Hand-over note: visit to a maker of desktop 3D printers and small CNC routers

They need a NEMA 17 stepper motor for their belt and leadscrew axes, 500,000 a year. The controller only counts steps, so the motor must go where it is sent without a sensor.

**Electrical.** Two phases, 1.8 degrees a step. Their chopper driver runs on 24 V and gives 1.7 A a phase. With both phases on, the motor must hold 0.40 N m and take no more than 8.7 W at room temperature. Top speed is 600 rpm.

**Mounting.** Flange at most 42.3 mm square, with four M3 threads on a 31 mm square. Their screws enter up to 4.5 mm. Pilot 22 mm (+0/-0.05), 2 mm high. Their pulleys fit a plain round 5 mm h7 shaft that ends 24 mm in front of the flange. Behind the flange there is room 48 mm square and 45 mm deep, open on the lead side.

**Loads.** The belt pulls 28 N sideways, 20 mm from the flange. Leadscrews add 10 N along the shaft, either way. Some motors ride on the gantry, so 330 g is the limit.

**Leads.** Four flying leads, at least 250 mm long, ending in a keyed four-way JST XH plug. Fitters tug on them: a 20 N pull must not reach the windings.

**Surroundings.** Air up to 40 °C, with light dust from printing and routing. A parked axis can stand at full current for hours, and the winding may then rise 80 K at most. Most brackets are aluminium, but one printer has a plastic one.

**Price.** They compare offers to the cent. We need a factory cost of about 5 US dollars, plug included.

# The design

**Fifty teeth and a magnet**

Two phases have four switching states, so 1.8 degrees a step asks for 360 / (4 × 1.8) = 50 rotor teeth. I weigh three kinds of motor. A claw-pole motor needs 100 magnet poles round the rotor. At 26 mm diameter that is π × 26 / 100 = 0.8 mm a pole, too fine for bent claws that must carry useful flux. A toothed rotor without a magnet ignores the current's sign, so two phases give it two positions half a pitch apart and no sense of direction. That leaves the hybrid: an axially magnetised ring between two toothed cores, set half a pitch apart.

Eight stator poles stand 45 degrees apart, which is 6.25 tooth pitches. Neighbours are thus a quarter pitch apart and belong to different phases. The next pole of the same phase is at 12.5 pitches, so successive coils of a phase are wound in opposite senses.

The flange limit sets the frame at 42 mm. A housing tube with a 1 mm wall would shrink the stack to 40 mm and cut the yoke at the flats from 2.1 to 1.1 mm. So the laminations are the housing, clamped between two caps. The stems are 3.6 mm wide; the flux of each splits into two yokes of 2.1 mm.

With 142 turns a phase, 0.40 N m needs each pole's flux to swing by 0.40 / (√2 × 50 × 142 × 1.7) = 23 µWb. In a stem of 3.6 × 23 mm that is 0.28 T, a modest share of what steel carries beside the standing flux. I settle on a 23 mm stack and a 40 mm body. The room allows 5 mm more stack, but that adds about 45 g, and steel and copper that the torque alone doesn't ask for.

**Keeping a gap of 0.05 mm**

The bore is 26 mm and the rotor 25.9 mm, and the whole design has to protect that gap. The tie screws can't centre anything: M3 in a 3.4 mm hole leaves 0.2 mm a side, four times the gap. Instead, the stack's corners are ground to a 50 mm circle in one holding with the bore. Lips on both caps, bored to 50.01 mm, reach 2 mm over them. Each cap's register is turned in one chucking with its bearing pocket, within 0.025 mm of position.

Plain bushes would be cheaper, but their running clearance comes straight out of the gap. I take two shielded 625 ball bearings, 32.05 mm apart. The belt acts 22.5 mm in front of the front one, which bears 28 × 54.55 / 32.05 = 48 N; the rear one bears 20 N. A 625 is rated at over 1 kN. The shaft's bending stress there is 28 × 22.5 / 12.3 = 51 MPa. The bare shaft bows 630 × 32.05² / (16 × 193,000 × 30.7) = 0.007 mm at mid-span, a seventh of the gap.

A wave washer behind the rear bearing pushes the rotor forward with 16 N, more than the 10 N end load. An outward pull lands on the front cap's shoulder. A shim picked to the gauged stack holds the washer's height within 0.05 mm, or 1.6 N.

The shaft is stainless 303, because a magnetic one would lead the magnet's flux from core to core past the teeth. Both cores press up to a collar 2.55 mm long. The magnet is 2.5 mm thick, so it takes no press load and keeps 0.05 mm for glue.

**Copper, heat and four loose ends**

The pole shoes are wider than the stems, so ready-wound coils can't slide on. A needle winds in place through openings of 1.63 mm. Eight separate coils would leave sixteen ends to join. One wire a phase leaves four, and needs no circuit board, which serves the cost. Each coil has 35 and a half turns, so it ends at the other end of the stack than it began. The links then run by turns at front and rear, round posts on the insulators.

A phase is 9.7 m of 0.4 mm wire: 0.0172 × 9.7 / 0.1257 = 1.33 ohm, or 1.43 with its leads. Both phases take 2 × 1.7² × 1.43 = 8.3 W cold. With 0.35 mm wire it would be 10.6 W, over the limit.

At 600 rpm the phases run at 500 Hz. With an estimated 3 mH the coil takes 16 V, and back voltage and resistance about 13 V, at right angles to it: √(16² + 13²) = 21 V, inside the 24 V supply.

The winding's heat leaves through the moulded slot liners. They are 0.65 mm thick, to fill 11.4 mm deep, and their cheeks come up to the coil so that heat meets nylon rather than air. I estimate 2.3 K/W from winding to steel. Thinner liners would run cooler; that is my trade for a simple mould.

The leads pass a grommet that only guards them from the cap's edge. Inside, two cords hitch them to posts on the rear insulator. Beyond the tie, each winding end runs back beside its lead to the joint, so a pull slackens it.

**Made by the half million**

The caps are die-cast in aluminium A380, painted, then turned where they locate something. Milled from block, a rear cap would start at 42 × 42 × 11 mm, 52 g, for a part of about 20 g; the price rules that out. Casting asks for draft, 0.7 degrees outside and 3 inside. The lead notch opens toward the stack, so the die needs no slide for it.

The sheets are 0.5 mm electrical steel from progressive dies, and interlock by half-sheared dimples. Insulators and grommet are moulded in PA6, the two rotor spacers in PA6-GF30. Bearings, magnet, washer, shim, sleeves, cord and plug are bought.

The tie screws enter from the rear and share the flange's four tapped holes with the customer's screws. They engage 3 mm and stop 5 mm short of the flange. At 0.45 N m each pulls about 0.45 / (0.2 × 0.003) = 750 N.

**Closing the motor**

The stator is stacked, ground, insulated and wound; then its joints are soldered, sleeved and pushed down two slots, and the leads tied. The rotor is pressed together and ground. The rear cap lies open side up and takes shim, washer, grommet, stator and rotor. The front cap follows, and a ram holds it shut while the screws go in from below. The magnet is magnetised last, so the rotor goes in without pull or steel dust. The screws are locked with adhesive; service means a new motor.

**Check against the brief**

- Step of 1.8 degrees, two phases: met.
- Holding 0.40 N m at 1.7 A: to be tested; the flux it needs is plausible.
- 8.7 W at room temperature: met at the nominal resistance, 8.3 W; a winding 5% over it uses up the margin, so each is measured.
- 600 rpm on 24 V: to be tested; about 21 V by my sum.
- Flange, pilot, shaft: met. The body is 42 mm square, under 42.3; the pilot is 22 mm (+0/-0.05) and 2 mm high, the shaft 5 mm h7 and 24 mm out.
- Threads: M3 on 31 mm, met. Their free depth isn't shown yet. Of the thread, 5 mm is free, and 4.5 mm on the shortest stack, which their longest screw uses up. The counterbore's 0.1 mm and the tie screw's length tolerance may come on top, so that screw's length must be worked out with them.
- Room: met, 42.8 mm of 48 across the grommet and 40 mm of 45 deep.
- 330 g: met on paper at about 280 g; a closer weighing may add some 15 g. That leaves 35 g for the longer stack that the plastic bracket asks for, at 9 g a millimetre, so the grown motor is still to be weighed.
- 28 N sideways: met for strength. The shaft's 51 MPa, about doubled at the pressed ring's edge, compares with some 240 MPa that 303 bears in rotating bending, and the front bearing's 48 N with over 1 kN. That the rotor clears the stator under this load isn't shown yet, as told below.
- 10 N endways: met, against at least 14 N from the washer.
- Leads: met, about 300 mm outside against 250, with the plug. The 20 N pull is to be tested.
- Winding on an aluminium bracket (4 K/W assumed): 10.2 W hot × 6.3 K/W = 64 K, within 80 K on paper. Plain PA6 is usually listed for about 100 °C in long service, so the insulators need a heat-stabilised grade, which the model doesn't name yet. How PA6 ages at about 105 °C is to be tested.
- Winding on the plastic bracket (6 K/W): missed. 11 W × 8.3 K/W = 91 K. Setting the driver to 1.4 A would give about 56 K but only 0.33 N m, and halving the current at standstill isn't the full current they park at. So before release the stack must grow, within the 330 g, with fewer turns of thicker wire for the same torque, until the winding stays within 80 K here too. The model doesn't have this change yet: it still has the 23 mm stack and its present winding.
- Dust: to be tested. The bearing shields and the caps' close fit hold it back, but the grommet's window leaves about 19 mm² open round the leads. The grommet must be redrawn to close round them.
- Cost: not costed; parts and assembly must be priced against the 5 dollars before release. Cast caps, one wire a phase, no circuit board and shared flange holes serve it.

The rotor's gap is a weak spot too. If every size were at its limit and every offset pointed the same way, the rotor would touch. So every motor, once magnetised, is turned by the shaft while 28 N pulls it to each of the four sides in turn, and one that rubs is scrapped. That sorts motors but doesn't mend the sum: the registers' 0.025 mm and the bearings' clearance in their pockets must be tightened until it clears.

design.py (build123d, millimetres) builds the pieces and their assembly, and ends with product, the parts list, where each made piece names the folder of its shop programs. Its other words: bodies: what moves as one, the first standing still; joins: how the copies of a body hold; joints: a tree, each at 0 in the pose drawn; flexible: thin and springy; cables: drawn only; order: each copy with the way it comes from, and how far; show: about six seconds of the product at work; in_place: wound, tied or threaded where it sits; yearly: how many are made in a year; spec: the ratings, loads, sizes and flows of such a product; drives: what moves each axis; tolerances: datums, sizes and fits that matter, by piece. Part 1 of 2:

FILE: design.py
"""NEMA 17 hybrid stepper motor, type two phases, 1.8 degrees a step, 1.7 A, 0.40 N m, four flying leads."""
import math

from build123d import *


# NEMA 17 flange and shaft
SIDE = 42
LENGTH = 40
SCREW_PITCH = 31
PILOT_D, PILOT_H = 22, 2
SHAFT_D, SHAFT_OUT = 5, 24
SHAFT_L = 62
SHAFT_CHAMFER = 0.4
BEARING_SEAT_D = SHAFT_D + 0.005  # k5: the inner rings are pressed on
CORE_SEAT_D, SEAT_LEAD_IN = 5.05, 0.5  # the cores slip over the bearing seats, run up a cone, and grip only here
COLLAR_D = 5.8  # both cores stop on it, so that the press never loads the magnet

# Stator
SHEET = 0.5
STATOR_SHEETS = 46
STACK = STATOR_SHEETS * SHEET
STACK_CORNER_D, STACK_BLEND = 50, 2  # the corners are ground in one holding with the bore, and stay bare under the caps' lips
BORE_D = 26
POLES = 8
POLE_TEETH, POLE_TOOTH_PITCH = 6, 6.9  # degrees
GROOVE_W, GROOVE_DEPTH = 0.9, 0.6
OPENING = 1.63  # between two shoes, for the winding needle
STEM_W = 3.6
YOKE = 18.9  # from the axis to the slots' floor
SHOE_ROOT, SHOE_TIP = 14.6, 14.2  # the shoe's back: at the stem along the pole, and at the opening along the slot
SLOT_R = 0.3
DIMPLE_D, DIMPLE_H, DIMPLE_GRIP = 1.5, 0.25, 0.02  # interlocks
DIMPLE_AT = (19, 11.6)

# Rotor
AIR_GAP = 0.05
ROTOR_D = BORE_D - 2 * AIR_GAP
ROTOR_TEETH = 50
TOOTH_TIP, TOOTH_DEPTH, GAP_ROOT = 0.6, 0.8, 0.7
CORE_SHEETS = 18
CORE_L = CORE_SHEETS * SHEET
CORE_BORE = CORE_SEAT_D - 0.015  # a light press fit, with retaining adhesive; at its loosest, 0.005, a core bears 4 N m
CORE_DIMPLES, CORE_DIMPLE_R = 4, 8.5
CLOCK_HOLE_D = 1.5  # two, for the press's pins, a quarter of a pitch off a gap: cores put on back to back stand half a pitch apart
MAGNET_D, MAGNET_BORE, MAGNET_T, MAGNET_EDGE = 24, 6, 2.5, 0.2
COLLAR_L = MAGNET_T + 0.05  # leaves the magnet its glue
SPACER_D, SPACER_BORE = 7.5, 5.2

# Ball bearing 625-ZZ, its wave washer and the shim under it
BEARING_D, BEARING_W, BEARING_EDGE = 16, 5, 0.3
RING_FACE_D, SHIELD_BORE = 7.5, 7.9  # the shields run in steps of the inner ring; the gap shows in the centre holes
INNER_RING_D, CAGE_BORE, RING_STEP = 8.5, 8.8, 0.6
SHIELD_D, SHIELD_SUNK, SHIELD_T = 13.4, 0.3, 0.2
BALL_D, BALL_CIRCLE_D, RACE_PLAY = 2.5, 10.5, 0.02
# The washer is wide and low: 31 N/mm, so 16 N at 830 MPa as fitted. A push on the shaft lays it flat after 0.2, at 1170 MPa, and it springs back.
WAVE_OD, WAVE_ID, WAVE_T = 15.6, 10, 0.15
WAVE_H, WAVE_PRESS = 0.35, 0.2  # its fitted height, and how far it is drawn into the ring that it presses; free, it is 0.85 high
SHIM_OD, SHIM_ID, SHIM_T = 15.85, 10, 0.5  # DIN 988, outside 16 d12; picked by the gauged stack to hold the washer's height within 0.05

# End caps
REAR_H = 9
FRONT_H = LENGTH - REAR_H - STACK
CAP_CORNER_D, CAP_BLEND = 54, 1.2
LIP_H, LIP_FROM = 2, 14.4  # the corner lips that centre the stack, and where they begin along a side
REGISTER_D = STACK_CORNER_D + 0.01  # a transition fit on the stack's bare corners
OUTER_DRAFT, INNER_DRAFT = 0.7, 3  # degrees, for the die
TROUGH, TROUGH_CORNER, CAST_R = 19.5, 1.5, 0.8  # the octagonal room for the coil ends, from the axis to its flats
FRONT_FLOOR, REAR_FLOOR = 2.3, 2.1
BOSS_D = 20
POCKET_D = BEARING_D + 0.005  # in the lower part of H7: the outer rings slide
RELIEF_D, RELIEF_H = 13, 0.3  # the front shoulder touches the outer ring only
LEAD_IN = 0.3  # chamfers at pilot, lips and pockets
CENTRE_D = 8.5
RECESS_D, RECESS_H, RECESS_R, LEDGE_D = 33, 0.5, 0.4, 23
REAR_EDGE_R = 0.6
COUNTERBORE_D, COUNTERBORE_H = 6.4, 2.5
PAD_D, PAD_H = 8.2, 3.9  # over each counterbore, inside the rear cap

# Tie screws: M3, class 4.8, tightened to 0.45 N m and locked with thread adhesive
SCREW_D, THREAD_PITCH, CLEARANCE_D = 3, 0.5, 3.4
SCREW_L, SHANK_D, SHANK_L = 32.5, 2.7, 1  # the plain shank lies under the head
HEAD_D, HEAD_H, HEAD_R = 5.6, 2.4, 1.2
CROSS_D, CROSS_W, CROSS_DEPTH = 3.2, 0.7, 1.4

# Insulators
LINER_T = 0.65  # on stems and pole ends: the thinnest wall that the mould fills
LINER_PLAY, LINER_DRAFT = 0.05, 0.5
LINER_L = STACK / 2 - 0.1  # the two halves all but meet
PLATE_T = LINER_T
WALL_IN, WALL_OUT, WALL_H = 18.35, 19.05, 3.8  # the wall stands higher than coils and links, and 0.3 clear of the cap's trough all round
TAB_IN, TAB_FOOT_W, TAB_TOP_W = 13.8, 10.6, 7
POST_D, POST_AT, POST_H = 1.5, 18.45, 5  # they stand free of the wall; the links lie in the groove of 0.55 behind them
TIE_POST_D, TIE_POST_AT = 1.6, 19.15  # the wall's corner backs them
TIE_POST_H = REAR_H - REAR_FLOOR - 0.25  # they end half a cord short of the cap's floor, so a tie can't come off
MOUTH_W = 1.9  # between the liners' lips
MOULD_DRAFT = 1  # degrees
WALL_GAP_W = 8.6  # where the leads pass the rear insulator's wall

# Coils: 35 and a half turns of enamelled copper wire each, so that a coil ends at the other end of the stack than it began
WIRE_D, ENAMELLED_D, WIRE_PITCH = 0.4, 0.414, 0.43  # bare, over the enamel at its thinnest, and as it is laid
LAYERS, LAYER_TURNS = 7, 5  # neighbours leave the needle 1.4
COIL_AT = 16.5  # from the axis to a coil's middle
COIL_W, COIL_BUILD = (LAYER_TURNS + 1) * WIRE_PITCH, LAYERS * WIRE_PITCH
COIL_FROM, COIL_TO = COIL_AT - COIL_W / 2 - WIRE_PITCH / 4, COIL_AT + COIL_W / 2
COIL_PLAY = 0.06  # a side, for the liners' draft
COIL_IN_W, COIL_IN_L, COIL_IN_R = STEM_W + 2 * (LINER_PLAY + LINER_T + COIL_PLAY), STACK + 2 * PLATE_T, PLATE_T
FIRST_STRAIGHT = 0.5

# The links from coil to coil lie outside the posts and low inside the wall. Phase B is wound first, and lies under A.
PHASES = {"B": (225, 1.7), "A": (270, 2.4)}  # the angle of the first pole, and the links' height over the stack
WIRE_BEND_R = 1.2

# Grommet, leads, label and plug
GROMMET_W, GROMMET_H, GROMMET_PROUD = 8.2, 6.7, 0.7
NECK_W, NECK_H, GROMMET_PLAY = 7.2, 6.2, 0.1
GROMMET_IN, EAR_T = 19.2, 0.7  # the flange behind the cap's wall
WINDOW_W, WINDOW_H, WINDOW_R, WINDOW_TOP = 5.6, 4.4, 0.3, 1.05
LEAD_D = 1.3  # 26 AWG, in cross-linked insulation for 125 C
# In the order of the plug's pins: a lead's phase, its side (y), and its lane inside the cap. Those on -y go to the phases' first ends.
OUTER, INNER = 0, 1
LEADS = {"black": ("A", 1, OUTER), "green": ("A", -1, INNER), "red": ("B", 1, INNER), "blue": ("B", -1, OUTER)}
COLOURS = {"black": "#1c1c1c", "green": "#1f9a80", "red": "#d8404e", "blue": "#2c4cae"}
LEAD_LEVEL, LEAD_BEND_AT, LEAD_BEND_R = 4.7, 19.6, 3 * LEAD_D  # inside, the leads turn aside, and lie so far from the stack
SLEEVE_WALL, SLEEVE_L = 0.15, 10
JOINT_AT, JOINT_WIRE_ANGLE = {OUTER: 18.45, INNER: 16.8}, 55  # the sleeved joints stand in a slot, so far from the axis, each with its wire beside the lead
CORD_D, CORD_PITCH, KNOT_D = 0.5, 0.46, 1.2
LEAD_HITCHES, POST_HITCHES = 3, 2  # turns of a tie
LEAD_ROUTE = [(-28, 1.5, 4.5), (-35, 8, 4), (-39, 19, 3), (-41, 31, 3), (-39, 43, 3), (-32, 59, 3), (-26, 77, 3), (-18, 96, 3), (-11, 114, 3), (-2, 120, 4), (5, 112, 5),
              (1, 95, 5), (-3, 80, 4), (-1, 69, 3), (8, 65, 6), (20, 67, 10), (33, 64, 11), (43, 55, 8), (45, 42, 5), (38, 32, 3), (28, 30, 3)]
TWISTS, TWIST_R = 4.75, 1
FAN_L = 18  # the leads fan out to the plug
LABEL_W, LABEL_H, LABEL_R, LABEL_T = 25, 15.5, 1, 0.1
PLUG_W, PLUG_L, PLUG_H, PLUG_PITCH = 10.7, 7.8, 4.1, 2.5  # JST XH, four ways
RIB_W, GRIP_W, GRIP_H, KEY_H = 1, 12.3, 5.7, 0.7
LEAD_WAY, PIN_WAY, WAY_DEPTH = 1.8, 0.9, 2

# Limits, under and over the size as drawn, of the faces that centre the rotor in its gap, and of the NEMA 17 pilot
REGISTER_LIMITS, CORNER_LIMITS, POCKET_LIMITS = [-0.01, 0.008], [0, 0.013], [-0.005, 0.007]
BEARING_SEAT_LIMITS, PILOT_LIMITS = [-0.004, 0.001], [-0.05, 0]  # the seats are 5 k5
REGISTER_ZONE, PILOT_ZONE, GAP_ZONE = 0.025, 0.05, 0.01  # of position: register and pilot to the pocket, and the gap's faces to the corners and the shaft
FLOOR_PLACE, COUNTERBORE_PLACE = 0.05, 0.1  # plus or minus, from the rear cap's seat

# Heights in the motor
FRONT_SEAT_Z = REAR_H + STACK
MIDDLE_Z = REAR_H + STACK / 2
REAR_CORE_Z = MIDDLE_Z - COLLAR_L / 2 - CORE_L
FRONT_CORE_Z = MIDDLE_Z + COLLAR_L / 2
REAR_BEARING_Z = REAR_FLOOR + SHIM_T + WAVE_H
FRONT_BEARING_Z = LENGTH - BEARING_W
REAR_SPACER_L = REAR_CORE_Z - REAR_BEARING_Z - BEARING_W
SHAFT_Z = LENGTH + SHAFT_OUT - SHAFT_L
FRONT_SPACER_L = FRONT_BEARING_Z - FRONT_CORE_Z - CORE_L

POLE_ANGLE = 360 / POLES
STEP_ANGLE = 360 / (4 * ROTOR_TEETH)
UP, DOWN = [0, 0, 1], [0, 0, -1]
FRONT, REAR = 1, -1
SLOT_ANGLES = [(k + 0.5) * POLE_ANGLE for k in range(POLES)]
TIE_ANGLE, JOINT_ANGLE = 180 - POLE_ANGLE / 2, 180 - 1.5 * POLE_ANGLE  # of the slots on +y that have a tie post, and that hold two joints
ON_BASE = (Align.CENTER, Align.CENTER, Align.MIN)
SCREW_SPOTS = [(x * SCREW_PITCH / 2, y * SCREW_PITCH / 2) for x, y in ((1, 1), (-1, 1), (-1, -1), (1, -1))]
STATOR_DIMPLE_SPOTS = [(sx * x, sy * y) for x, y in (DIMPLE_AT, DIMPLE_AT[::-1]) for sx in (1, -1) for sy in (1, -1)]
GROOVE_ANGLES = [k * POLE_ANGLE + (i - (POLE_TEETH - 2) / 2) * POLE_TOOTH_PITCH for k in range(POLES) for i in range(POLE_TEETH - 1)]


def turned(point, degrees):
    """A point (x, y), turned about the axis."""
    c, s = math.cos(math.radians(degrees)), math.sin(math.radians(degrees))
    return (point[0] * c - point[1] * s, point[0] * s + point[1] * c)


def lean(height, degrees):
    return height * math.tan(math.radians(degrees))


def both_sides(half):
    """An outline that is symmetric about x, from its half on the -y side."""
    return half + [(x, -y) for x, y in reversed(half) if abs(y) > 1e-6]


CORE_DIMPLE_SPOTS = [turned((CORE_DIMPLE_R, 0), (k + 0.5) * 360 / CORE_DIMPLES) for k in range(CORE_DIMPLES)]
CLOCK_SPOTS = [(side * CORE_DIMPLE_R, 0) for side in (1, -1)]


def frame_outline(corner_d, blend, inset=0):
    """The square frame, with its corners cut on a circle."""
    with BuildSketch() as outline:
        Rectangle(SIDE - 2 * inset, SIDE - 2 * inset)
        Circle(corner_d / 2 - inset, mode=Mode.INTERSECT)
        fillet(outline.vertices(), blend - inset)
    return outline.sketch


def octagon(flat, corner=0):
    with BuildSketch() as outline:
        RegularPolygon(flat, POLES, major_radius=False, rotation=POLE_ANGLE / 2)
        if corner:
            fillet(outline.vertices(), corner)
    return outline.sketch


# ---------------------------------------------------------------- end caps
# Both lie with their outer face on z = 0 and open toward +z.

def cap_block(height):
    """A cap's outside, which is widest at the stack's seat."""
    with BuildPart() as block:
        foot = frame_outline(CAP_CORNER_D, CAP_BLEND, lean(height, OUTER_DRAFT))
        loft([foot, Pos(0, 0, height) * frame_outline(CAP_CORNER_D, CAP_BLEND)], ruled=True)
    return block.part


def lip_outline(register_d):
    with BuildSketch() as lips:
        add(frame_outline(CAP_CORNER_D, CAP_BLEND))
        Circle(register_d / 2, mode=Mode.SUBTRACT)
        Rectangle(2 * LIP_FROM, 2 * SIDE, mode=Mode.SUBTRACT)
        Rectangle(2 * SIDE, 2 * LIP_FROM, mode=Mode.SUBTRACT)
    return lips.sketch


def trough(floor, height, above=0):
    """The room for the coil ends, round the bearing boss."""
    depth = height - floor
    with BuildPart() as room:
        extrude(Pos(0, 0, floor) * octagon(TROUGH - lean(depth, INNER_DRAFT), TROUGH_CORNER), depth + above, taper=-INNER_DRAFT)
        with Locations((0, 0, floor)):
            Cone(BOSS_D / 2 + lean(depth, INNER_DRAFT), BOSS_D / 2 - lean(above, INNER_DRAFT), depth + above, align=ON_BASE, mode=Mode.SUBTRACT)
        fillet(room.faces().sort_by(Axis.Z)[0].edges(), CAST_R)
    return room.part


def register_lead_in(height):
    """The chamfer inside the lips."""
    with BuildPart() as cone:
        with Locations((0, 0, height + LIP_H - LEAD_IN)):
            Cone(REGISTER_D / 2, REGISTER_D / 2 + LEAD_IN, LEAD_IN, align=ON_BASE)
    return cone.part


def recess(above=0):
    """The shallow ring round the pilot."""
    with BuildPart() as ring:
        with BuildSketch(Plane.XY.offset(-above)):
            Circle(RECESS_D / 2)
            Circle(LEDGE_D / 2, mode=Mode.SUBTRACT)
        extrude(amount=RECESS_H + above)
        fillet(ring.faces().sort_by(Axis.Z)[-1].edges(), RECESS_R)
    return ring.part


def counterbore_pads():
    """They cover the counterbores where these rise through the rear cap's floor."""
    with BuildPart() as pads:
        with Locations([(x, y, REAR_FLOOR) for x, y in SCREW_SPOTS]):
            Cone(PAD_D / 2 + lean(PAD_H - REAR_FLOOR, INNER_DRAFT), PAD_D / 2, PAD_H - REAR_FLOOR, align=ON_BASE)
    return pads.part


def counterbores():
    with BuildPart() as bores:
        with Locations(SCREW_SPOTS):
            Cone(COUNTERBORE_D / 2, COUNTERBORE_D / 2 - lean(COUNTERBORE_H, INNER_DRAFT), COUNTERBORE_H, align=ON_BASE)
    return bores.part


def lead_notch(above=0):
    """The grommet's seat in the rear cap's wall."""
    with BuildPart() as notch:
        with BuildSketch(Plane.XY.offset(REAR_H - NECK_H - GROMMET_PLAY)):
            with Locations((-TROUGH, 0)):
                Rectangle(2 * (SIDE / 2 - TROUGH) + 1, NECK_W + 2 * GROMMET_PLAY - 2 * lean(NECK_H, MOULD_DRAFT))
        extrude(amount=NECK_H + GROMMET_PLAY + above, taper=-MOULD_DRAFT)
    return notch.part


def make_front_cap():
    with BuildPart() as cap:
        add(cap_block(FRONT_H))
        extrude(Pos(0, 0, FRONT_H) * lip_outline(REGISTER_D), LIP_H, dir=(0, 0, 1))
        add(register_lead_in(FRONT_H), mode=Mode.SUBTRACT)
        add(trough(FRONT_FLOOR, FRONT_H), mode=Mode.SUBTRACT)
        add(recess(), mode=Mode.SUBTRACT)
        with BuildSketch(Plane.XZ):  # NEMA 17 pilot
            Polygon((0, 0), (0, -PILOT_H), (PILOT_D / 2 - LEAD_IN, -PILOT_H), (PILOT_D / 2, LEAD_IN - PILOT_H), (PILOT_D / 2, 0), align=None)
        revolve(axis=Axis.Z)
        with BuildSketch(Plane.XZ):  # centre hole, relief and bearing pocket
            Polygon((0, -PILOT_H), (CENTRE_D / 2 + LEAD_IN, -PILOT_H), (CENTRE_D / 2, LEAD_IN - PILOT_H), (CENTRE_D / 2, -RELIEF_H), (RELIEF_D / 2, -RELIEF_H), (RELIEF_D / 2, 0),
                    (POCKET_D / 2, 0), (POCKET_D / 2, FRONT_H - LEAD_IN), (POCKET_D / 2 + LEAD_IN, FRONT_H), (0, FRONT_H), align=None)
        revolve(axis=Axis.Z, mode=Mode.SUBTRACT)
        with Locations(Plane.XY.reverse()), Locations(SCREW_SPOTS):  # NEMA 17: four M3 on a square of 31, tapped through
            CounterSinkHole(SCREW_D / 2, CLEARANCE_D / 2, counter_sink_angle=90)
    return cap.part


def make_rear_cap():
    with BuildPart() as cap:
        add(cap_block(REAR_H))
        fillet(cap.faces().sort_by(Axis.Z)[0].edges(), REAR_EDGE_R)
        extrude(Pos(0, 0, REAR_H) * lip_outline(REGISTER_D), LIP_H, dir=(0, 0, 1))
        add(register_lead_in(REAR_H), mode=Mode.SUBTRACT)
        add(trough(REAR_FLOOR, REAR_H), mode=Mode.SUBTRACT)
        add(counterbore_pads())
        add(counterbores(), mode=Mode.SUBTRACT)
        add(lead_notch(), mode=Mode.SUBTRACT)
        with BuildSketch(Plane.XZ):  # centre hole and bearing pocket
            Polygon((0, 0), (CENTRE_D / 2, 0), (CENTRE_D / 2, REAR_FLOOR), (POCKET_D / 2, REAR_FLOOR), (POCKET_D / 2, REAR_H - LEAD_IN), (POCKET_D / 2 + LEAD_IN, REAR_H), (0, REAR_H), align=None)
        revolve(axis=Axis.Z, mode=Mode.SUBTRACT)
        with Locations(SCREW_SPOTS):
            Hole(CLEARANCE_D / 2)
    return cap.part


# ---------------------------------------------------------------- laminations

def slot_half(inset, mouth_w, mouth_from):
    """Half of a winding slot that lies along +x, inset from the steel: its mouth, the shoe's back, the stem and the yoke."""
    root, tip = Vector(turned((SHOE_ROOT, STEM_W / 2), -POLE_ANGLE / 2)), Vector(SHOE_TIP, -OPENING / 2)
    way = (tip - root).normalized()
    on_shoe = root + Vector(way.Y, -way.X) * inset
    across = Vector(turned((0, 1), -POLE_ANGLE / 2))
    at_stem = on_shoe + way * ((STEM_W / 2 + inset - on_shoe.dot(across)) / way.dot(across))
    at_mouth = on_shoe + way * ((-mouth_w / 2 - on_shoe.Y) / way.Y)
    return [(mouth_from, -mouth_w / 2), (at_mouth.X, at_mouth.Y), (at_stem.X, at_stem.Y),
            turned((YOKE - inset, STEM_W / 2 + inset), -POLE_ANGLE / 2), ((YOKE - inset) / math.cos(math.radians(POLE_ANGLE / 2)), 0)]


def gap_outline(reach):
    """A gap between two rotor teeth, along +x, out to reach."""
    root, rim = ROTOR_D / 2 - TOOTH_DEPTH, ROTOR_D / 2
    mouth = math.pi * ROTOR_D / ROTOR_TEETH - TOOTH_TIP
    return both_sides([(root, -GAP_ROOT / 2), (rim, -mouth / 2), (reach, -mouth / 2)])


def stator_outline():
    with BuildSketch() as slot:
        Polygon(*both_sides(slot_half(0, OPENING, BORE_D / 2 - 1)), align=None)
        fillet(slot.vertices().filter_by(lambda v: abs(v.Y) > OPENING or v.X > YOKE), SLOT_R)
    with BuildSketch() as outline:
        add(frame_outline(STACK_CORNER_D, STACK_BLEND))
        Circle(BORE_D / 2, mode=Mode.SUBTRACT)
        with PolarLocations(0, POLES, POLE_ANGLE / 2):
            add(slot.sketch, mode=Mode.SUBTRACT)
        with Locations([Rot(0, 0, angle) * Pos(BORE_D / 2, 0) for angle in GROOVE_ANGLES]):
            SlotOverall(2 * GROOVE_DEPTH, GROOVE_W, mode=Mode.SUBTRACT)
        with Locations(SCREW_SPOTS):
            Circle(CLEARANCE_D / 2, mode=Mode.SUBTRACT)
    return outline.sketch


def rotor_outline():
    with BuildSketch() as outline:
        Circle(ROTOR_D / 2)
        with PolarLocations(0, ROTOR_TEETH, STEP_ANGLE):
            Polygon(*gap_outline(BORE_D), align=None, mode=Mode.SUBTRACT)
        Circle(CORE_BORE / 2, mode=Mode.SUBTRACT)
        with Locations(CLOCK_SPOTS):
            Circle(CLOCK_HOLE_D / 2, mode=Mode.SUBTRACT)
    return outline.sketch


def lamination(outline, spots, last):
    """A sheet whose half-sheared dimples press into the pits of the next one. The last of a stack has holes instead."""
    with BuildPart() as sheet:
        extrude(outline, SHEET, dir=(0, 0, 1))
        with Locations(spots):
            Cylinder((DIMPLE_D - DIMPLE_GRIP) / 2, SHEET if last else DIMPLE_H, align=ON_BASE, mode=Mode.SUBTRACT)
        if not last:
            with Locations([(x, y, SHEET) for x, y in spots]):
                Cylinder(DIMPLE_D / 2, DIMPLE_H, align=ON_BASE)
    return sheet.part


def make_stator_lamination():
    return lamination(stator_outline(), STATOR_DIMPLE_SPOTS, last=False)


def make_stator_end_lamination():
    return lamination(stator_outline(), STATOR_DIMPLE_SPOTS, last=True)


def make_rotor_lamination():
    return lamination(rotor_outline(), CORE_DIMPLE_SPOTS, last=False)


def make_rotor_end_lamination():
    return lamination(rotor_outline(), CORE_DIMPLE_SPOTS, last=True)


# ---------------------------------------------------------------- insulators and coils
# An insulator's plate lies on z = 0, the stack's end face; its liners point to -z, into the slots.

def slot_room(past=0):
    """The room that a liner leaves for the winding, along +x. It narrows toward the liner's tip.
    Its cheeks come up to the coil at shoe and yoke, so that heat finds nylon and not air on its way to the steel."""
    with BuildPart() as room:
        for z in (WALL_H + past, -LINER_L - past):
            narrower, play = lean(-z, LINER_DRAFT), lean(LINER_L + z, LINER_DRAFT)
            inset, lip = LINER_PLAY + LINER_T + narrower, narrower - MOUTH_W / 2
            x0, x1, y0, y1 = COIL_FROM - play, COIL_TO + play, STEM_W / 2 + inset, COIL_IN_W / 2 + COIL_BUILD + narrower
            cheeks = [(x0, y0), (x1, y0), (x1, y1), (YOKE - inset, y1 + LINER_T / 2)]
            slant = math.radians(POLE_ANGLE / 2)
            half = [(BORE_D / 2 + narrower, lip), ((x0 + lip * math.sin(slant)) / math.cos(slant), lip),
                    *(turned(point, -POLE_ANGLE / 2) for point in cheeks), ((YOKE - inset) / math.cos(slant), 0)]
            with BuildSketch(Plane.XY.offset(z)):
                Polygon(*both_sides(half), align=None)
        loft(ruled=True)
    return room.part


def liner_block():
    with BuildPart() as block:
        for z in (0, -LINER_L):
            with BuildSketch(Plane.XY.offset(z)):
                Polygon(*both_sides(slot_half(LINER_PLAY + lean(-z, LINER_DRAFT), OPENING / 2, 0)[1:]), align=None)
        loft(ruled=True)
    return block.part


def pole_end():
    """What covers a pole's end: a rounded saddle for the wire, and a tab that keeps the coil out of the bore."""
    tab_at = COIL_FROM - lean(LINER_L, LINER_DRAFT) - LINER_PLAY
    with BuildPart() as end:
        with BuildSketch(Plane.YZ.offset(SHOE_ROOT)):
            SlotOverall(COIL_IN_W, 2 * PLATE_T)
            split(bisect_by=Plane.XZ, keep=Keep.BOTTOM)
        extrude(amount=WALL_IN - SHOE_ROOT)
        for z, width in ((0, TAB_FOOT_W), (WALL_H, TAB_TOP_W)):
            with BuildSketch(Plane.XY.offset(z)):
                with Locations((tab_at - lean(z, MOULD_DRAFT), 0)):
                    Rectangle(tab_at - BORE_D / 2 + 1, width, align=(Align.MAX, Align.CENTER))
        loft(ruled=True)
        Cone(TAB_IN, TAB_IN + lean(WALL_H, MOULD_DRAFT), WALL_H, align=ON_BASE, mode=Mode.SUBTRACT)
    return end.part


def post(at, diameter, height, backed_to):
    """A post over a slot that lies along +x. A rib in the slot's corner carries it, and joins it to the wall up to backed_to."""
    corner = WALL_IN / math.cos(math.radians(POLE_ANGLE / 2))
    with BuildPart() as body:
        with Locations((at, 0, PLATE_T)):
            Cone(diameter / 2, diameter / 2 - lean(height - PLATE_T, LINER_DRAFT), height - PLATE_T, align=ON_BASE)
        for z in (backed_to, -LINER_L):
            half = diameter / 2 + lean(PLATE_T - z, LINER_DRAFT) + LINER_PLAY
            with BuildSketch(Plane.XY.offset(z)):
                with BuildLine():
                    ThreePointArc((at, half), (at - half, 0), (at, -half))
                    Polyline((at, -half), (corner, -half), (corner, half), (at, half))
                make_face()
        loft(ruled=True)
    return body.part


def link_posts(angles):
    return [Rot(0, 0, angle) * post(POST_AT, POST_D, POST_H, PLATE_T) for angle in angles]


def front_posts():
    return link_posts(SLOT_ANGLES)


def rear_posts():
    """The slots that hold the joints have none."""
    ties = [Rot(0, 0, side * TIE_ANGLE) * post(TIE_POST_AT, TIE_POST_D, TIE_POST_H, WALL_H) for side in (1, -1)]
    return ties + link_posts(SLOT_ANGLES[:2] + SLOT_ANGLES[-2:])


def insulator(posts, lead_gap):
    with BuildPart() as frame:
        with PolarLocations(0, POLES, POLE_ANGLE / 2):
            add(liner_block())
        with BuildSketch():  # plate on the yoke
            add(octagon(WALL_OUT, TROUGH_CORNER))
            add(octagon(COIL_TO + LINER_PLAY), mode=Mode.SUBTRACT)
        extrude(amount=PLATE_T)
        with BuildSketch(Plane.XY.offset(PLATE_T)):  # wall round the coil ends
            add(octagon(WALL_OUT, TROUGH_CORNER))
            add(octagon(WALL_IN, TROUGH_CORNER - (WALL_OUT - WALL_IN)), mode=Mode.SUBTRACT)
        extrude(amount=WALL_H - PLATE_T, taper=LINER_DRAFT)
        with PolarLocations(0, POLES):
            add(pole_end())
        with PolarLocations(0, POLES, POLE_ANGLE / 2):
            add(slot_room(past=1), mode=Mode.SUBTRACT)
        add(posts)
        if lead_gap:
            with Locations((-WALL_IN, 0, 0)):
                Box(WALL_OUT, WALL_GAP_W, WALL_H, align=(Align.MAX, Align.CENTER, Align.MIN), mode=Mode.SUBTRACT)
    return frame.part


def make_front_insulator():
    return insulator(front_posts(), lead_gap=False)


def make_rear_insulator():
    return insulator(rear_posts(), lead_gap=True)


def winding():
    """The wire's way round a pole, by quarter turns: a straight's length, the radius of the corner after it, and the step along the pole in that corner."""
    quarters = []
    for layer in range(LAYERS):
        radius, step = COIL_IN_R + (layer + 0.5) * WIRE_PITCH, -WIRE_PITCH / 4 * (-1) ** layer
        laid = [(SHORT_SIDE, radius, step), (LONG_SIDE, radius, step)] * 2 * LAYER_TURNS
        laid[0] = (SHORT_SIDE + WIRE_PITCH, radius - WIRE_PITCH, step) if layer else (FIRST_STRAIGHT, radius, step)  # a layer's first corner climbs on to the one below
        quarters += laid
    return quarters + quarters[-2:-1]  # the half turn, whose long side leads straight on out of the slot


LONG_SIDE, SHORT_SIDE = COIL_IN_L - 2 * COIL_IN_R, COIL_IN_W - 2 * COIL_IN_R
COIL_START = Vector((COIL_W - WIRE_PITCH) / 2, SHORT_SIDE / 2 - FIRST_STRAIGHT, (COIL_IN_L + WIRE_PITCH) / 2)
COIL_END = Vector(COIL_START.X + sum(step for _, _, step in winding()), (COIL_IN_W - WIRE_PITCH) / 2 + COIL_BUILD, -LONG_SIDE / 2)


def make_clockwise_coil():
    """One wire, wound about x, clockwise as seen from the yoke, with its long sides along z. It begins at the front and ends at the rear."""
    at, ahead, inward = COIL_START, Vector(0, 1, 0), Vector(0, 0, -1)
    edges = []
    for straight, radius, step in winding():
        corner = at + ahead * straight
        end = corner + (ahead + inward) * radius + Vector(step, 0, 0)
        leg = math.sqrt(2 * radius ** 2 + step ** 2 / 2) - radius  # a corner is two arcs that meet without a kink
        first, second = corner + ahead * leg, end - inward * leg
        middle = (first + second) / 2
        edges += [Edge.make_line(at, corner), Edge.make_tangent_arc(corner, ahead, middle), Edge.make_tangent_arc(middle, second - first, end)]
        at, ahead, inward = end, inward, -ahead
    with BuildPart() as coil:
        with BuildSketch(Plane(COIL_START, z_dir=(0, 1, 0))):
            Circle(ENAMELLED_D / 2)
        sweep(path=Wire(edges + [Edge.make_line(at, COIL_END)]), clean=False)
    return coil.part


def make_anticlockwise_coil():
    """It begins at the rear and ends at the front."""
    wound = make_clockwise_coil()
    with BuildPart() as coil:
        mirror(wound, about=Plane.XY)
    return coil.part


# ---------------------------------------------------------------- shaft, screws and small pieces

def shaft_steps():
    """The ground outline, (radius, z) from the rear end: bearing seat, core seat, collar, core seat, bearing seat, and the NEMA 17 end, 5 h7."""
    core_from, collar_to, flange = REAR_CORE_Z - SHAFT_Z, FRONT_CORE_Z - SHAFT_Z, LENGTH - SHAFT_Z
    collar_from, core_to = core_from + CORE_L, collar_to + CORE_L
    return [(BEARING_SEAT_D / 2, 0), (BEARING_SEAT_D / 2, core_from - SEAT_LEAD_IN), (CORE_SEAT_D / 2, core_from),
            (CORE_SEAT_D / 2, collar_from), (COLLAR_D / 2, collar_from), (COLLAR_D / 2, collar_to), (CORE_SEAT_D / 2, collar_to), (CORE_SEAT_D / 2, core_to),
            (BEARING_SEAT_D / 2, core_to + SEAT_LEAD_IN), (BEARING_SEAT_D / 2, flange), (SHAFT_D / 2, flange + SEAT_LEAD_IN), (SHAFT_D / 2, SHAFT_L)]


def make_shaft():
    with BuildPart() as shaft:
        with BuildSketch(Plane.XZ):
            Polygon((0, 0), *shaft_steps(), (0, SHAFT_L), align=None)
        revolve(axis=Axis.Z)
        rims = shaft.edges().filter_by(GeomType.CIRCLE).sort_by(Axis.Z)
        chamfer([rims[0], rims[-1]], SHAFT_CHAMFER)
    return shaft.part


def spacer(length):
    with BuildPart() as collar:
        Cone(SPACER_D / 2, SPACER_D / 2 - lean(length, MOULD_DRAFT), length, align=ON_BASE)
        Cone(SPACER_BORE / 2 + lean(length, LINER_DRAFT), SPACER_BORE / 2, length, align=ON_BASE, mode=Mode.SUBTRACT)
    return collar.part


def make_front_spacer():
    return spacer(FRONT_SPACER_L)


def make_rear_spacer():
    return spacer(REAR_SPACER_L)


def cross_outline():
    """The recess for a size 1 cross-head driver; its wings have a flat floor."""
    arm = [(CROSS_D / 2, -CROSS_W / 2), (CROSS_D / 2, CROSS_W / 2), (CROSS_W, CROSS_W / 2), (CROSS_W / 2, CROSS_W)]
    return [turned(point, 90 * k) for k in range(4) for point in arm]


def make_tie_screw():
    """A pan head as ISO 7045, in a length of its own: on the shortest stack it still leaves 4.5 of the front cap's thread to the mounting screw."""
    with BuildPart() as screw:
        with BuildSketch(Plane.XZ) as profile:
            Polygon((0, -SCREW_L), (SHANK_D / 2, -SCREW_L), (SCREW_D / 2, (SCREW_D - SHANK_D) / 2 - SCREW_L), (SCREW_D / 2, -SHANK_L), (SHANK_D / 2, -SHANK_L), (SHANK_D / 2, 0),
                    (HEAD_D / 2, 0), (HEAD_D / 2, HEAD_H), (0, HEAD_H), align=None)
            fillet(profile.vertices().group_by(Axis.Y)[-1].sort_by(Axis.X)[-1], HEAD_R)
        revolve(axis=Axis.Z)
        with BuildSketch(Plane.XY.offset(HEAD_H)):
            Polygon(*cross_outline(), align=None)
        extrude(amount=-CROSS_DEPTH, mode=Mode.SUBTRACT)
    return screw.part


def grommet_window(past=0):
    """The leads' way through the grommet, which widens outward."""
    with BuildPart() as window:
        with BuildSketch(Plane.YZ.offset(SIDE / 2 - GROMMET_IN + EAR_T)):
            with Locations((0, -WINDOW_TOP - WINDOW_H / 2)):
                RectangleRounded(WINDOW_W, WINDOW_H, WINDOW_R)
        extrude(amount=SIDE / 2 - GROMMET_IN + EAR_T + GROMMET_PROUD + GROMMET_PLAY + past, dir=(-1, 0, 0), taper=-MOULD_DRAFT)
    return window.part


def grommet_block():
    """Its top, which the stack bears on, is z = 0; the cap's outside is x = 0."""
    wall = SIDE / 2 - GROMMET_IN
    with BuildPart() as block:
        with BuildSketch(Plane.YZ.offset(-GROMMET_PROUD / 2)):  # neck
            foot = NECK_W / 2 - lean(NECK_H, MOULD_DRAFT)
            Polygon((-NECK_W / 2, 0), (-foot, -NECK_H), (foot, -NECK_H), (NECK_W / 2, 0), align=None)
        extrude(amount=wall + (GROMMET_PROUD + EAR_T) / 2, dir=(1, 0, 0))
        for x, thick, height in ((-GROMMET_PROUD - GROMMET_PLAY, GROMMET_PROUD, GROMMET_H), (wall, EAR_T, NECK_H)):  # outer and inner flange
            with BuildSketch():
                with Locations((x, 0)):
                    Rectangle(thick, GROMMET_W, align=(Align.MIN, Align.CENTER))
            extrude(amount=-height, taper=LINER_DRAFT)
    return block.part


def make_grommet():
    with BuildPart() as grommet:
        add(grommet_block())
        add(grommet_window(), mode=Mode.SUBTRACT)
    return grommet.part


def make_label():
    with BuildPart() as label:
        with BuildSketch():
            RectangleRounded(LABEL_W, LABEL_H, LABEL_R)
        extrude(amount=LABEL_T)
    return label.part


# ---------------------------------------------------------------- bought parts

def make_magnet():
    with BuildPart() as magnet:
        Cylinder(MAGNET_D / 2, MAGNET_T, align=ON_BASE)
        Hole(MAGNET_BORE / 2)
        chamfer(magnet.edges().filter_by(GeomType.CIRCLE), MAGNET_EDGE)
    return magnet.part


def make_bearing_inner_ring():
    with BuildPart() as ring:
        Cylinder(RING_FACE_D / 2, BEARING_W, align=ON_BASE)
        with Locations((0, 0, BEARING_W / 2)):
            Cylinder(INNER_RING_D / 2, BEARING_W - 2 * RING_STEP)
            Torus(BALL_CIRCLE_D / 2, BALL_D / 2 + RACE_PLAY, mode=Mode.SUBTRACT)  # raceway
        Hole(SHAFT_D / 2)
        chamfer(ring.edges().filter_by(GeomType.CIRCLE).sort_by(SortBy.RADIUS)[:2], BEARING_EDGE)
    return ring.part


def make_bearing_outer_ring():
    """With its two shields and the row of balls, drawn as one."""
    with BuildPart() as ring:
        Cylinder(BEARING_D / 2, BEARING_W, align=ON_BASE)
        chamfer(ring.edges().filter_by(GeomType.CIRCLE), BEARING_EDGE)
        with Locations((0, 0, 0), (0, 0, BEARING_W)):
            Cylinder(SHIELD_D / 2, 2 * SHIELD_SUNK, mode=Mode.SUBTRACT)
        Hole(SHIELD_BORE / 2)
        with Locations((0, 0, BEARING_W / 2)):
            Cylinder(CAGE_BORE / 2, BEARING_W - 2 * (SHIELD_SUNK + SHIELD_T), mode=Mode.SUBTRACT)
            Torus(BALL_CIRCLE_D / 2, BALL_D / 2)
    return ring.part


def make_wave_washer():
    """Three waves, which press the rotor forward with 16 N."""
    wave = (WAVE_H + WAVE_PRESS - WAVE_T) / 2
    rims = [Edge.make_spline([(*turned((d / 2, 0), a), wave + wave * math.cos(math.radians(3 * a))) for a in range(0, 360, 10)], periodic=True) for d in (WAVE_ID, WAVE_OD)]
    with BuildPart() as washer:
        extrude(Face.make_surface_from_curves(*rims), amount=WAVE_T, dir=(0, 0, 1))
    return washer.part


def make_shim():
    with BuildPart() as shim:
        Cylinder(SHIM_OD / 2, SHIM_T, align=ON_BASE)
        Hole(SHIM_ID / 2)
    return shim.part


def make_joint_sleeve():
    """Shrunk over a lead, the winding's end beside it (at +x), and the solder joint of their twisted tips, along z."""
    with BuildPart() as sleeve:
        with BuildSketch():
            for wall, mode in ((SLEEVE_WALL, Mode.ADD), (0, Mode.SUBTRACT)):
                Circle(LEAD_D / 2 + wall, mode=mode)
                with Locations((BESIDE_LEAD / 2, 0)):
                    SlotCenterToCenter(BESIDE_LEAD, WIRE_PITCH + 2 * wall, mode=mode)
        extrude(amount=SLEEVE_L)
    return sleeve.part


def make_lacing_tie():
    """Two turns round a post on the z axis, right on the wall's top; a rolling hitch of three turns round two leads that pass along y; and a knot.
    A drop of adhesive locks the knot and bonds the turns to the leads."""
    reach = TIE_POST_AT - lane_at_tie(OUTER)[0].length
    with BuildPart() as tie:
        with Locations([(0, 0, WALL_H + CORD_D / 2 + k * CORD_PITCH) for k in range(POST_HITCHES)]):
            Torus((TIE_POST_D + CORD_D) / 2, CORD_D / 2)
        for k in range(LEAD_HITCHES):
            with BuildSketch(Plane.XZ.offset((k - (LEAD_HITCHES - 1) / 2) * CORD_PITCH), mode=Mode.PRIVATE) as loop:
                with Locations((reach + LEAD_D / 2, LEAD_LEVEL)):
                    SlotCenterToCenter(LEAD_D, LEAD_D + CORD_D)
            path = loop.sketch.wire()
            with BuildSketch(Plane(path @ 0, z_dir=path % 0)):
                Circle(CORD_D / 2)
            sweep(path=path)
        with Locations(((TIE_POST_D / 2 + reach - LEAD_D / 2) / 2, 0, LEAD_LEVEL)):
            Sphere(KNOT_D / 2, rotation=(20, 30, 0))
    return tie.part


def make_plug():
    """It lies on z = 0; the leads enter at y = 0."""
    with BuildPart() as plug:
        Box(PLUG_W, PLUG_L, PLUG_H, align=(Align.CENTER, Align.MIN, Align.MIN))
        Box(GRIP_W, RIB_W, GRIP_H, align=(Align.CENTER, Align.MIN, Align.MIN))  # grip
        with Locations((0, 0, PLUG_H)), GridLocations(3 * PLUG_PITCH, 0, 2, 1):
            Box(RIB_W, PLUG_L - RIB_W, KEY_H, align=(Align.CENTER, Align.MIN, Align.MIN))  # keys
        for y, size in ((0, LEAD_WAY), (PLUG_L, PIN_WAY)):  # ways for the leads, and for the header's pins
            with Locations((0, y, PLUG_H / 2)), GridLocations(PLUG_PITCH, 0, len(LEADS), 1):
                Box(size, 2 * WAY_DEPTH, size, mode=Mode.SUBTRACT)
    return plug.part


# ---------------------------------------------------------------- wiring

# A way is a list of places, each with its heading.

BESIDE_LEAD = (LEAD_D + WIRE_PITCH) / 2
GROOVE_R = (POST_D + WIRE_PITCH) / 2  # of the wire round a post
CHANNEL_AT = turned((POST_AT, 0), POLE_ANGLE / 2)[0] + GROOVE_R  # of the wire between a coil and the wall
ON_COIL = PLATE_T + COIL_BUILD + WIRE_PITCH / 2  # the height of a wire that lies on a coil's end
RISING, SINKING, ONWARD, BACKWARD = (0, 0, 1), (0, 0, -1), (0, 1, 0), (0, -1, 0)


def spot(end, angle, x, y, height, way):
    """Place and heading at the FRONT or REAR end of a pole or slot: x outward, y across it, height away from the stack."""
    return Vector(*turned((x, y), angle), MIDDLE_Z + end * (STACK / 2 + height)), Vector(*turned(way[:2], angle), end * way[2])


def backward(way):
    return [(at, -heading) for at, heading in reversed(way)]


def lane_bend(lane, turn):
    """Place and heading in plan, so many degrees into the bend by which a lead on +y leaves the grommet."""
    centre = Vector(-LEAD_BEND_AT, 1.5 * LEAD_D + LEAD_BEND_R)
    return centre + Vector(turned((0, -LEAD_BEND_R - lane * LEAD_D), turn)), Vector(turned((1, 0), turn))


def lane_at_tie(lane):
    at, way = lane_bend(lane, TIE_ANGLE - 90)
    return at - way * at.dot(way), way


def joint_place(colour):
    """The mouth of a lead's sleeve, level with the stack's rear face; +x points to the winding's end."""
    phase, side, lane = LEADS[colour]
    wire_angle = -JOINT_WIRE_ANGLE if (side, lane) == (-1, OUTER) else JOINT_WIRE_ANGLE
    return Rot(0, 0, side * JOINT_ANGLE) * Pos(JOINT_AT[lane], 0, REAR_H) * Rot(0, 0, wire_angle)


def through(*points):
    return [["frame", [round(v, 3) for v in at], [round(v, 3) for v in way.normalized()]] for at, way in points]


def lead_inside(side, lane):
    """Through grommet and tie, over a coil's end, and down a slot to the joint."""
    plan = [lane_bend(lane, turn * (TIE_ANGLE - 90)) for turn in (0, 0.5, 1)] + [lane_at_tie(lane)]
    plan.insert(0, (Vector(-SIDE / 2 - GROMMET_PROUD, plan[0][0].Y), plan[0][1]))
    pole, (x, y) = JOINT_ANGLE + POLE_ANGLE / 2, turned((JOINT_AT[lane], 0), -POLE_ANGLE / 2)
    way = [(at + Vector(0, 0, REAR_H - LEAD_LEVEL), heading) for at, heading in plan]
    way += [spot(REAR, pole, x, y + LEAD_BEND_R, LEAD_LEVEL, BACKWARD)]
    way += [spot(REAR, pole, x, y, height, SINKING) for height in (LEAD_LEVEL - LEAD_BEND_R, 1 - SLEEVE_L)]
    return [[Vector(v.X, side * v.Y, v.Z) for v in point] for point in way]


def lead(pin, colour):
    """From the solder joint to the outside, and twisted with the others to its pin of the plug."""
    _, side, lane = LEADS[colour]
    points = backward(lead_inside(side, lane))
    route, steps = Spline(*LEAD_ROUTE), 60

    def twisted(t):
        angle = math.radians(90 - 90 * side + 90 * lane + 360 * TWISTS * (t - math.sin(2 * math.pi * t) / 9))
        across = (route % t).cross(Vector(0, 0, 1)).normalized()
        return route @ t + (across * math.cos(angle) + Vector(0, 0, math.sin(angle))) * TWIST_R

    points += [(twisted(k / steps), twisted(min(k / steps + 0.002, 1)) - twisted(max(k / steps - 0.002, 0))) for k in range(steps + 1)]
    last, end, into = twisted(1), PLUG_AT + Vector(0, (pin - 1.5) * PLUG_PITCH, PLUG_H / 2), Vector(-1, 0, 0)
    points += [((last + end) / 2 + Vector(0, 0, 1.3 * (last.Z - LEAD_ROUTE[-1][2])), end - last), (end, into), (end + into * WAY_DEPTH, into)]
    return {"d": LEAD_D, "finish": f"{COLOURS[colour]} plastic", "through": through(*points)}


def wound_poles(phase):
    """A phase's poles as the needle goes to them: the angle, and the end at which the coil begins, REAR (anticlockwise) or FRONT (clockwise)."""
    return [(PHASES[phase][0] + 2 * k * POLE_ANGLE, (REAR, FRONT)[k % 2]) for k in range(POLES // 2)]


def rise(end, pole, x, y, level, heading):
    """Up out of a slot, and over into a heading, in degrees from outward."""
    dx, dy = turned((1, 0), heading)
    return [spot(end, pole, x, y, level - WIRE_BEND_R, RISING), spot(end, pole, x + dx * WIRE_BEND_R, y + dy * WIRE_BEND_R, level, (dx, dy, 0))]


def round_post(end, slot, level, *headings):
    """Along a post's outside."""
    arms = [(turned((0, -GROOVE_R), heading), turned((1, 0), heading)) for heading in headings]
    return [spot(end, slot, POST_AT + x, y, level, (dx, dy, 0)) for (x, y), (dx, dy) in arms]


def into_coil(end, pole):
    """From the channel along the wall on to the pole's saddle, where the coil begins."""
    return [spot(end, pole, x, y, COIL_START.Z - STACK / 2, ONWARD) for x, y in ((CHANNEL_AT, -WIRE_BEND_R), (COIL_AT + COIL_START.X, COIL_START.Y))]


def copper(points):
    return {"d": WIRE_D, "finish": "copper", "through": through(*points)}


def link(phase, pole, end):
    """From a coil's end round the outside of two posts to the next coil. The winding's tension draws it on to the posts, away from wall and bore."""
    level, half, x = PHASES[phase][1], POLE_ANGLE / 2, COIL_AT + COIL_END.X
    way = [spot(end, pole, x, COIL_END.Y, 0, RISING), *rise(end, pole, x, COIL_END.Y, level, 30)]
    way += round_post(end, pole + half, level, 0, 45, 90, 90 + half) + round_post(end, pole + 3 * half, level, 90 - half, 90 + half)
    return copper(way + into_coil(end, pole + 2 * POLE_ANGLE))


def out_of_sleeve(colour, pole):
    """The winding's end from its joint to the sleeve's mouth, and where that lies at a pole. It runs beside the lead, so a pull on the lead slackens it."""
    x, y, _ = (joint_place(colour) * Pos(BESIDE_LEAD, 0)).position
    x, y = turned((x, y), -pole)
    return [spot(REAR, pole, x, y, 1 - SLEEVE_L, RISING)], x, y


def first_end(colour):
    """From the joint along the channel to the phase's first coil; where it comes from the far side, it turns back on the way."""
    pole, _ = wound_poles(LEADS[colour][0])[0]
    way, x, y = out_of_sleeve(colour, pole)
    middle = COIL_START.Z - STACK / 2 + WIRE_BEND_R
    if y < 0:
        way += rise(REAR, pole, x, y, middle, 35) + [spot(REAR, pole, CHANNEL_AT, y + 2 * WIRE_BEND_R, middle, ONWARD)]
    else:
        way += rise(REAR, pole, x, y, WIRE_BEND_R, -80)
        way += [spot(REAR, pole, CHANNEL_AT, -WIRE_BEND_R, middle + WIRE_BEND_R, BACKWARD), spot(REAR, pole, CHANNEL_AT, -2 * WIRE_BEND_R, middle, SINKING)]
    return copper(way + into_coil(REAR, pole))

def last_end(colour):
    """From the joint over the rear coil ends, under leads and tie, to the phase's last coil."""
    pole, last = JOINT_ANGLE + POLE_ANGLE / 2, wound_poles(LEADS[colour][0])[-1][0] % 360
    way, x, y = out_of_sleeve(colour, pole)
    way += [spot(REAR, pole, x, y, 0, RISING), spot(REAR, pole, x, -SHORT_SIDE / 2, ON_COIL, ONWARD)]
    if last != pole:
        way += [spot(REAR, pole, x, SHORT_SIDE / 2, ON_COIL, ONWARD), spot(REAR, TIE_ANGLE, x, 0, ON_COIL - WIRE_BEND_R, ONWARD),
                spot(REAR, last, COIL_AT, -SHORT_SIDE / 2, ON_COIL, ONWARD)]
    way += [spot(REAR, last, COIL_AT + COIL_END.X, SHORT_SIDE / 2, ON_COIL, ONWARD), spot(REAR, last, COIL_AT + COIL_END.X, COIL_END.Y, 0, SINKING)]
    return copper(way)


PLUG_AT = Vector(LEAD_ROUTE[-1][0] - FAN_L, LEAD_ROUTE[-1][1], 0)

if __name__ == "__main__":
    stator_sheet, rotor_sheet, rotor_end = make_stator_lamination(), make_rotor_lamination(), make_rotor_end_lamination()
    clockwise, anticlockwise = make_clockwise_coil(), make_anticlockwise_coil()
    poles = [(Rot(0, 0, angle) * Pos(COIL_AT, 0, MIDDLE_Z), end) for phase in PHASES for angle, end in wound_poles(phase)]
    inner_ring, outer_ring, screw, sleeve, tie = make_bearing_inner_ring(), make_bearing_outer_ring(), make_tie_screw(), make_joint_sleeve(), make_lacing_tie()
    cores = [Location((0, 0, REAR_CORE_Z + CORE_L), (180, 0, 0)), Location((0, 0, FRONT_CORE_Z))]  # back to back, so half a tooth pitch apart
    assembly = Compound(children=[
        Location((0, 0, 0)) * make_rear_cap(),  # Rear cap-1
        Location((0, 0, LENGTH), (180, 0, 0)) * make_front_cap(),  # Front cap-1
        *[Location((0, 0, REAR_H + k * SHEET)) * stator_sheet for k in range(STATOR_SHEETS - 1)],  # Stator lamination
        Location((0, 0, FRONT_SEAT_Z - SHEET)) * make_stator_end_lamination(),  # Stator end lamination-1
        Location((0, 0, FRONT_SEAT_Z)) * make_front_insulator(),  # Front insulator-1
        Location((0, 0, REAR_H), (180, 0, 0)) * make_rear_insulator(),  # Rear insulator-1
        *[pole * clockwise for pole, end in poles if end == FRONT],  # Clockwise coil
        *[pole * anticlockwise for pole, end in poles if end == REAR],  # Anticlockwise coil
        *[joint_place(colour) * sleeve for colour in LEADS],  # Joint sleeve
        *[Rot(0, 0, side * TIE_ANGLE) * Location((TIE_POST_AT, 0, REAR_H), (0, 180, 0)) * tie for side in (1, -1)],  # Lacing tie
        Location((-SIDE / 2, 0, REAR_H)) * make_grommet(),  # Grommet-1
        Location((0, 0, SHAFT_Z)) * make_shaft(),  # Shaft-1
        *[core * Pos(0, 0, k * SHEET) * rotor_sheet for core in cores for k in range(CORE_SHEETS - 1)],  # Rotor lamination
        *[core * Pos(0, 0, CORE_L - SHEET) * rotor_end for core in cores],  # Rotor end lamination
        Location((0, 0, MIDDLE_Z - MAGNET_T / 2)) * make_magnet(),  # Magnet-1
        Location((0, 0, FRONT_CORE_Z + CORE_L)) * make_front_spacer(),  # Front spacer-1
        Location((0, 0, REAR_CORE_Z), (180, 0, 0)) * make_rear_spacer(),  # Rear spacer-1
        *[Location((0, 0, z)) * inner_ring for z in (REAR_BEARING_Z, FRONT_BEARING_Z)],  # Bearing inner ring
        *[Location((0, 0, z)) * outer_ring for z in (REAR_BEARING_Z, FRONT_BEARING_Z)],  # Bearing outer ring
        Location((0, 0, REAR_FLOOR + SHIM_T)) * make_wave_washer(),  # Wave washer-1
        Location((0, 0, REAR_FLOOR)) * make_shim(),  # Shim-1
        *[Location((x, y, COUNTERBORE_H), (180, 0, 0)) * screw for x, y in SCREW_SPOTS],  # Tie screw
        Location((0, -SIDE / 2, MIDDLE_Z), (90, 0, 0)) * make_label(),  # Label-1
        Location(PLUG_AT, 90) * make_plug(),  # Plug-1
    ])


def copies(piece, first, last):
    return [f"{piece}-{k}" for k in range(first, last + 1)]


STATOR_STACK = copies("Stator lamination", 1, STATOR_SHEETS - 1) + ["Stator end lamination-1"]
REAR_CORE = copies("Rotor lamination", 1, CORE_SHEETS - 1) + ["Rotor end lamination-1"]
FRONT_CORE = copies("Rotor lamination", CORE_SHEETS, 2 * CORE_SHEETS - 2) + ["Rotor end lamination-2"]
COILS = [f"{hand} coil-{k}" for k in range(1, POLES // 2 + 1) for hand in ("Anticlockwise", "Clockwise")]  # in the order of winding


def stacked(sheets, way=UP):
    return [{"put": sheets[:1]}] + [{"put": [sheet], "from": way, "travel": 2} for sheet in sheets[1:]]


def on_round(diameter, z, angle=0):
    return [round(v, 3) for v in (*turned((diameter / 2, 0), angle), z)]


def cap_tolerances(height, *more):
    """The stack's seat and the bearing pocket are the datums."""
    pocket, register = on_round(POCKET_D, height / 2), on_round(REGISTER_D, height + LIP_H / 2, POLE_ANGLE)
    return {"datums": [[0, (TROUGH + SIDE / 2) / 2, height], pocket],
            "features": [{"at": pocket, "size": POCKET_LIMITS}, {"at": register, "size": REGISTER_LIMITS, "position": REGISTER_ZONE}, *more]}


FRONT_CAP_TOLERANCES = cap_tolerances(FRONT_H, {"at": on_round(PILOT_D, -PILOT_H / 2), "size": PILOT_LIMITS, "position": PILOT_ZONE})
REAR_CAP_TOLERANCES = cap_tolerances(REAR_H, {"at": on_round(RELIEF_D, REAR_FLOOR), "place": FLOOR_PLACE},
                                     *[{"at": [x + (CLEARANCE_D + HEAD_D) / 4, y, COUNTERBORE_H], "place": COUNTERBORE_PLACE} for x, y in SCREW_SPOTS])
# The sheets are gauged as the ground stack, the reamed core and the ground rotor.
STACK_CORNER, CORE_HOLE = on_round(STACK_CORNER_D, SHEET / 2, POLE_ANGLE), on_round(CORE_BORE, SHEET / 2)
STATOR_TOLERANCES = {"datums": [[0, (YOKE + SIDE / 2) / 2, 0], STACK_CORNER],
                     "features": [{"at": STACK_CORNER, "size": CORNER_LIMITS}, {"at": on_round(BORE_D, SHEET / 2, POLE_TOOTH_PITCH / 2), "size": "H6", "position": GAP_ZONE}]}
ROTOR_TOLERANCES = {"datums": [[0, CORE_DIMPLE_R, 0], CORE_HOLE],
                    "features": [{"at": CORE_HOLE, "size": "JS7"}, {"at": on_round(ROTOR_D, SHEET / 2, -STEP_ANGLE), "size": "h6", "position": GAP_ZONE}]}
SHAFT_TOLERANCES = {"features": [*[{"at": on_round(BEARING_SEAT_D, z + BEARING_W / 2 - SHAFT_Z), "size": BEARING_SEAT_LIMITS} for z in (REAR_BEARING_Z, FRONT_BEARING_Z)],
                                 *[{"at": on_round(CORE_SEAT_D, z + CORE_L / 2 - SHAFT_Z), "size": "js6"} for z in (REAR_CORE_Z, FRONT_CORE_Z)],
                                 {"at": on_round(SHAFT_D, SHAFT_L - SHAFT_OUT / 2), "size": "h7"}]}

product = {
    "name": "NEMA 17 stepper motor",
    "yearly": 500000,
    "pieces": {
        "Front cap": {"folder": "front_cap", "material": "aluminium A380", "finish": "black paint",
                      "threads": [{"male": False, "d": SCREW_D, "pitch": THREAD_PITCH, "from": [x, y, 0], "to": [x, y, FRONT_H]} for x, y in SCREW_SPOTS]},
        "Rear cap": {"folder": "rear_cap", "material": "aluminium A380", "finish": "black paint"},
        # The sheets interlock in the die. The stator is ground and painted as a stack, so no paint lies between sheets, and the rotor is ground on its shaft.
        "Stator lamination": {"folder": "stator_lamination", "material": "electrical steel M400-50A", "finish": "black paint"},
        "Stator end lamination": {"folder": "stator_end_lamination", "material": "electrical steel M400-50A", "finish": "black paint"},
        "Rotor lamination": {"folder": "rotor_lamination", "material": "electrical steel M400-50A", "finish": "bright steel"},
        "Rotor end lamination": {"folder": "rotor_end_lamination", "material": "electrical steel M400-50A", "finish": "bright steel"},
        "Shaft": {"folder": "shaft", "material": "stainless steel 303", "finish": "ground steel"},
        "Front insulator": {"folder": "front_insulator", "material": "PA6", "finish": "white plastic"},
        "Rear insulator": {"folder": "rear_insulator", "material": "PA6", "finish": "white plastic"},
        "Clockwise coil": {"folder": "clockwise_coil", "material": "copper", "finish": "copper"},
        "Anticlockwise coil": {"folder": "anticlockwise_coil", "material": "copper", "finish": "copper"},
        "Front spacer": {"folder": "front_spacer", "material": "PA6-GF30", "finish": "black plastic"},
        "Rear spacer": {"folder": "rear_spacer", "material": "PA6-GF30", "finish": "white plastic"},
        "Grommet": {"folder": "grommet", "material": "PA6", "finish": "#a9aca4 plastic"},
        "Tie screw": {"folder": "tie_screw", "material": "cold-heading steel C10C", "finish": "zinc steel",
                      "threads": [{"male": True, "d": SCREW_D, "pitch": THREAD_PITCH, "from": [0, 0, -SCREW_L], "to": [0, 0, -SHANK_L]}]},
        "Label": {"folder": "label", "material": "PET", "finish": "white plastic"},
        "Magnet": {"bought": "ring magnet 24 x 6 x 2.5, magnetised along, neodymium N42SH, 150 C", "material": "neodymium magnet", "finish": "nickel", "grams": 8},
        "Bearing inner ring": {"bought": "BEARING 625"},
        "Bearing outer ring": {"bought": "BEARING 625"},
        "Wave washer": {"bought": "wave spring washer for bearing 625, 15.6 x 10 x 0.15, 0.85 free, 16 N", "material": "spring steel", "finish": "blackened steel", "grams": 0.13, "flexible": True},
        "Shim": {"bought": "shim ring 10 x 16 x 0.5, steel, DIN 988", "material": "steel strip, cold rolled", "finish": "bright steel", "grams": 0.48},
        "Joint sleeve": {"bought": "heat-shrink sleeve 2.4 / 1.2 x 10, thin wall, 135 C", "material": "polyolefin", "finish": "black plastic", "grams": 0.01},
        "Lacing tie": {"bought": "lacing cord 0.5, braided polyester", "material": "polyester cord", "finish": "white plastic", "grams": 0.01},
        "Plug": {"bought": "plug JST XHP-4 with four crimp contacts, keyed, 3 A", "material": "pa66", "finish": "white plastic", "grams": 0.5},
    },
    "bodies": {
        "frame": ["Rear cap-1"],
        "rotor": ["Shaft-1", *REAR_CORE, "Magnet-1", *FRONT_CORE, "Front spacer-1", "Rear spacer-1", *copies("Bearing inner ring", 1, 2)],
    },
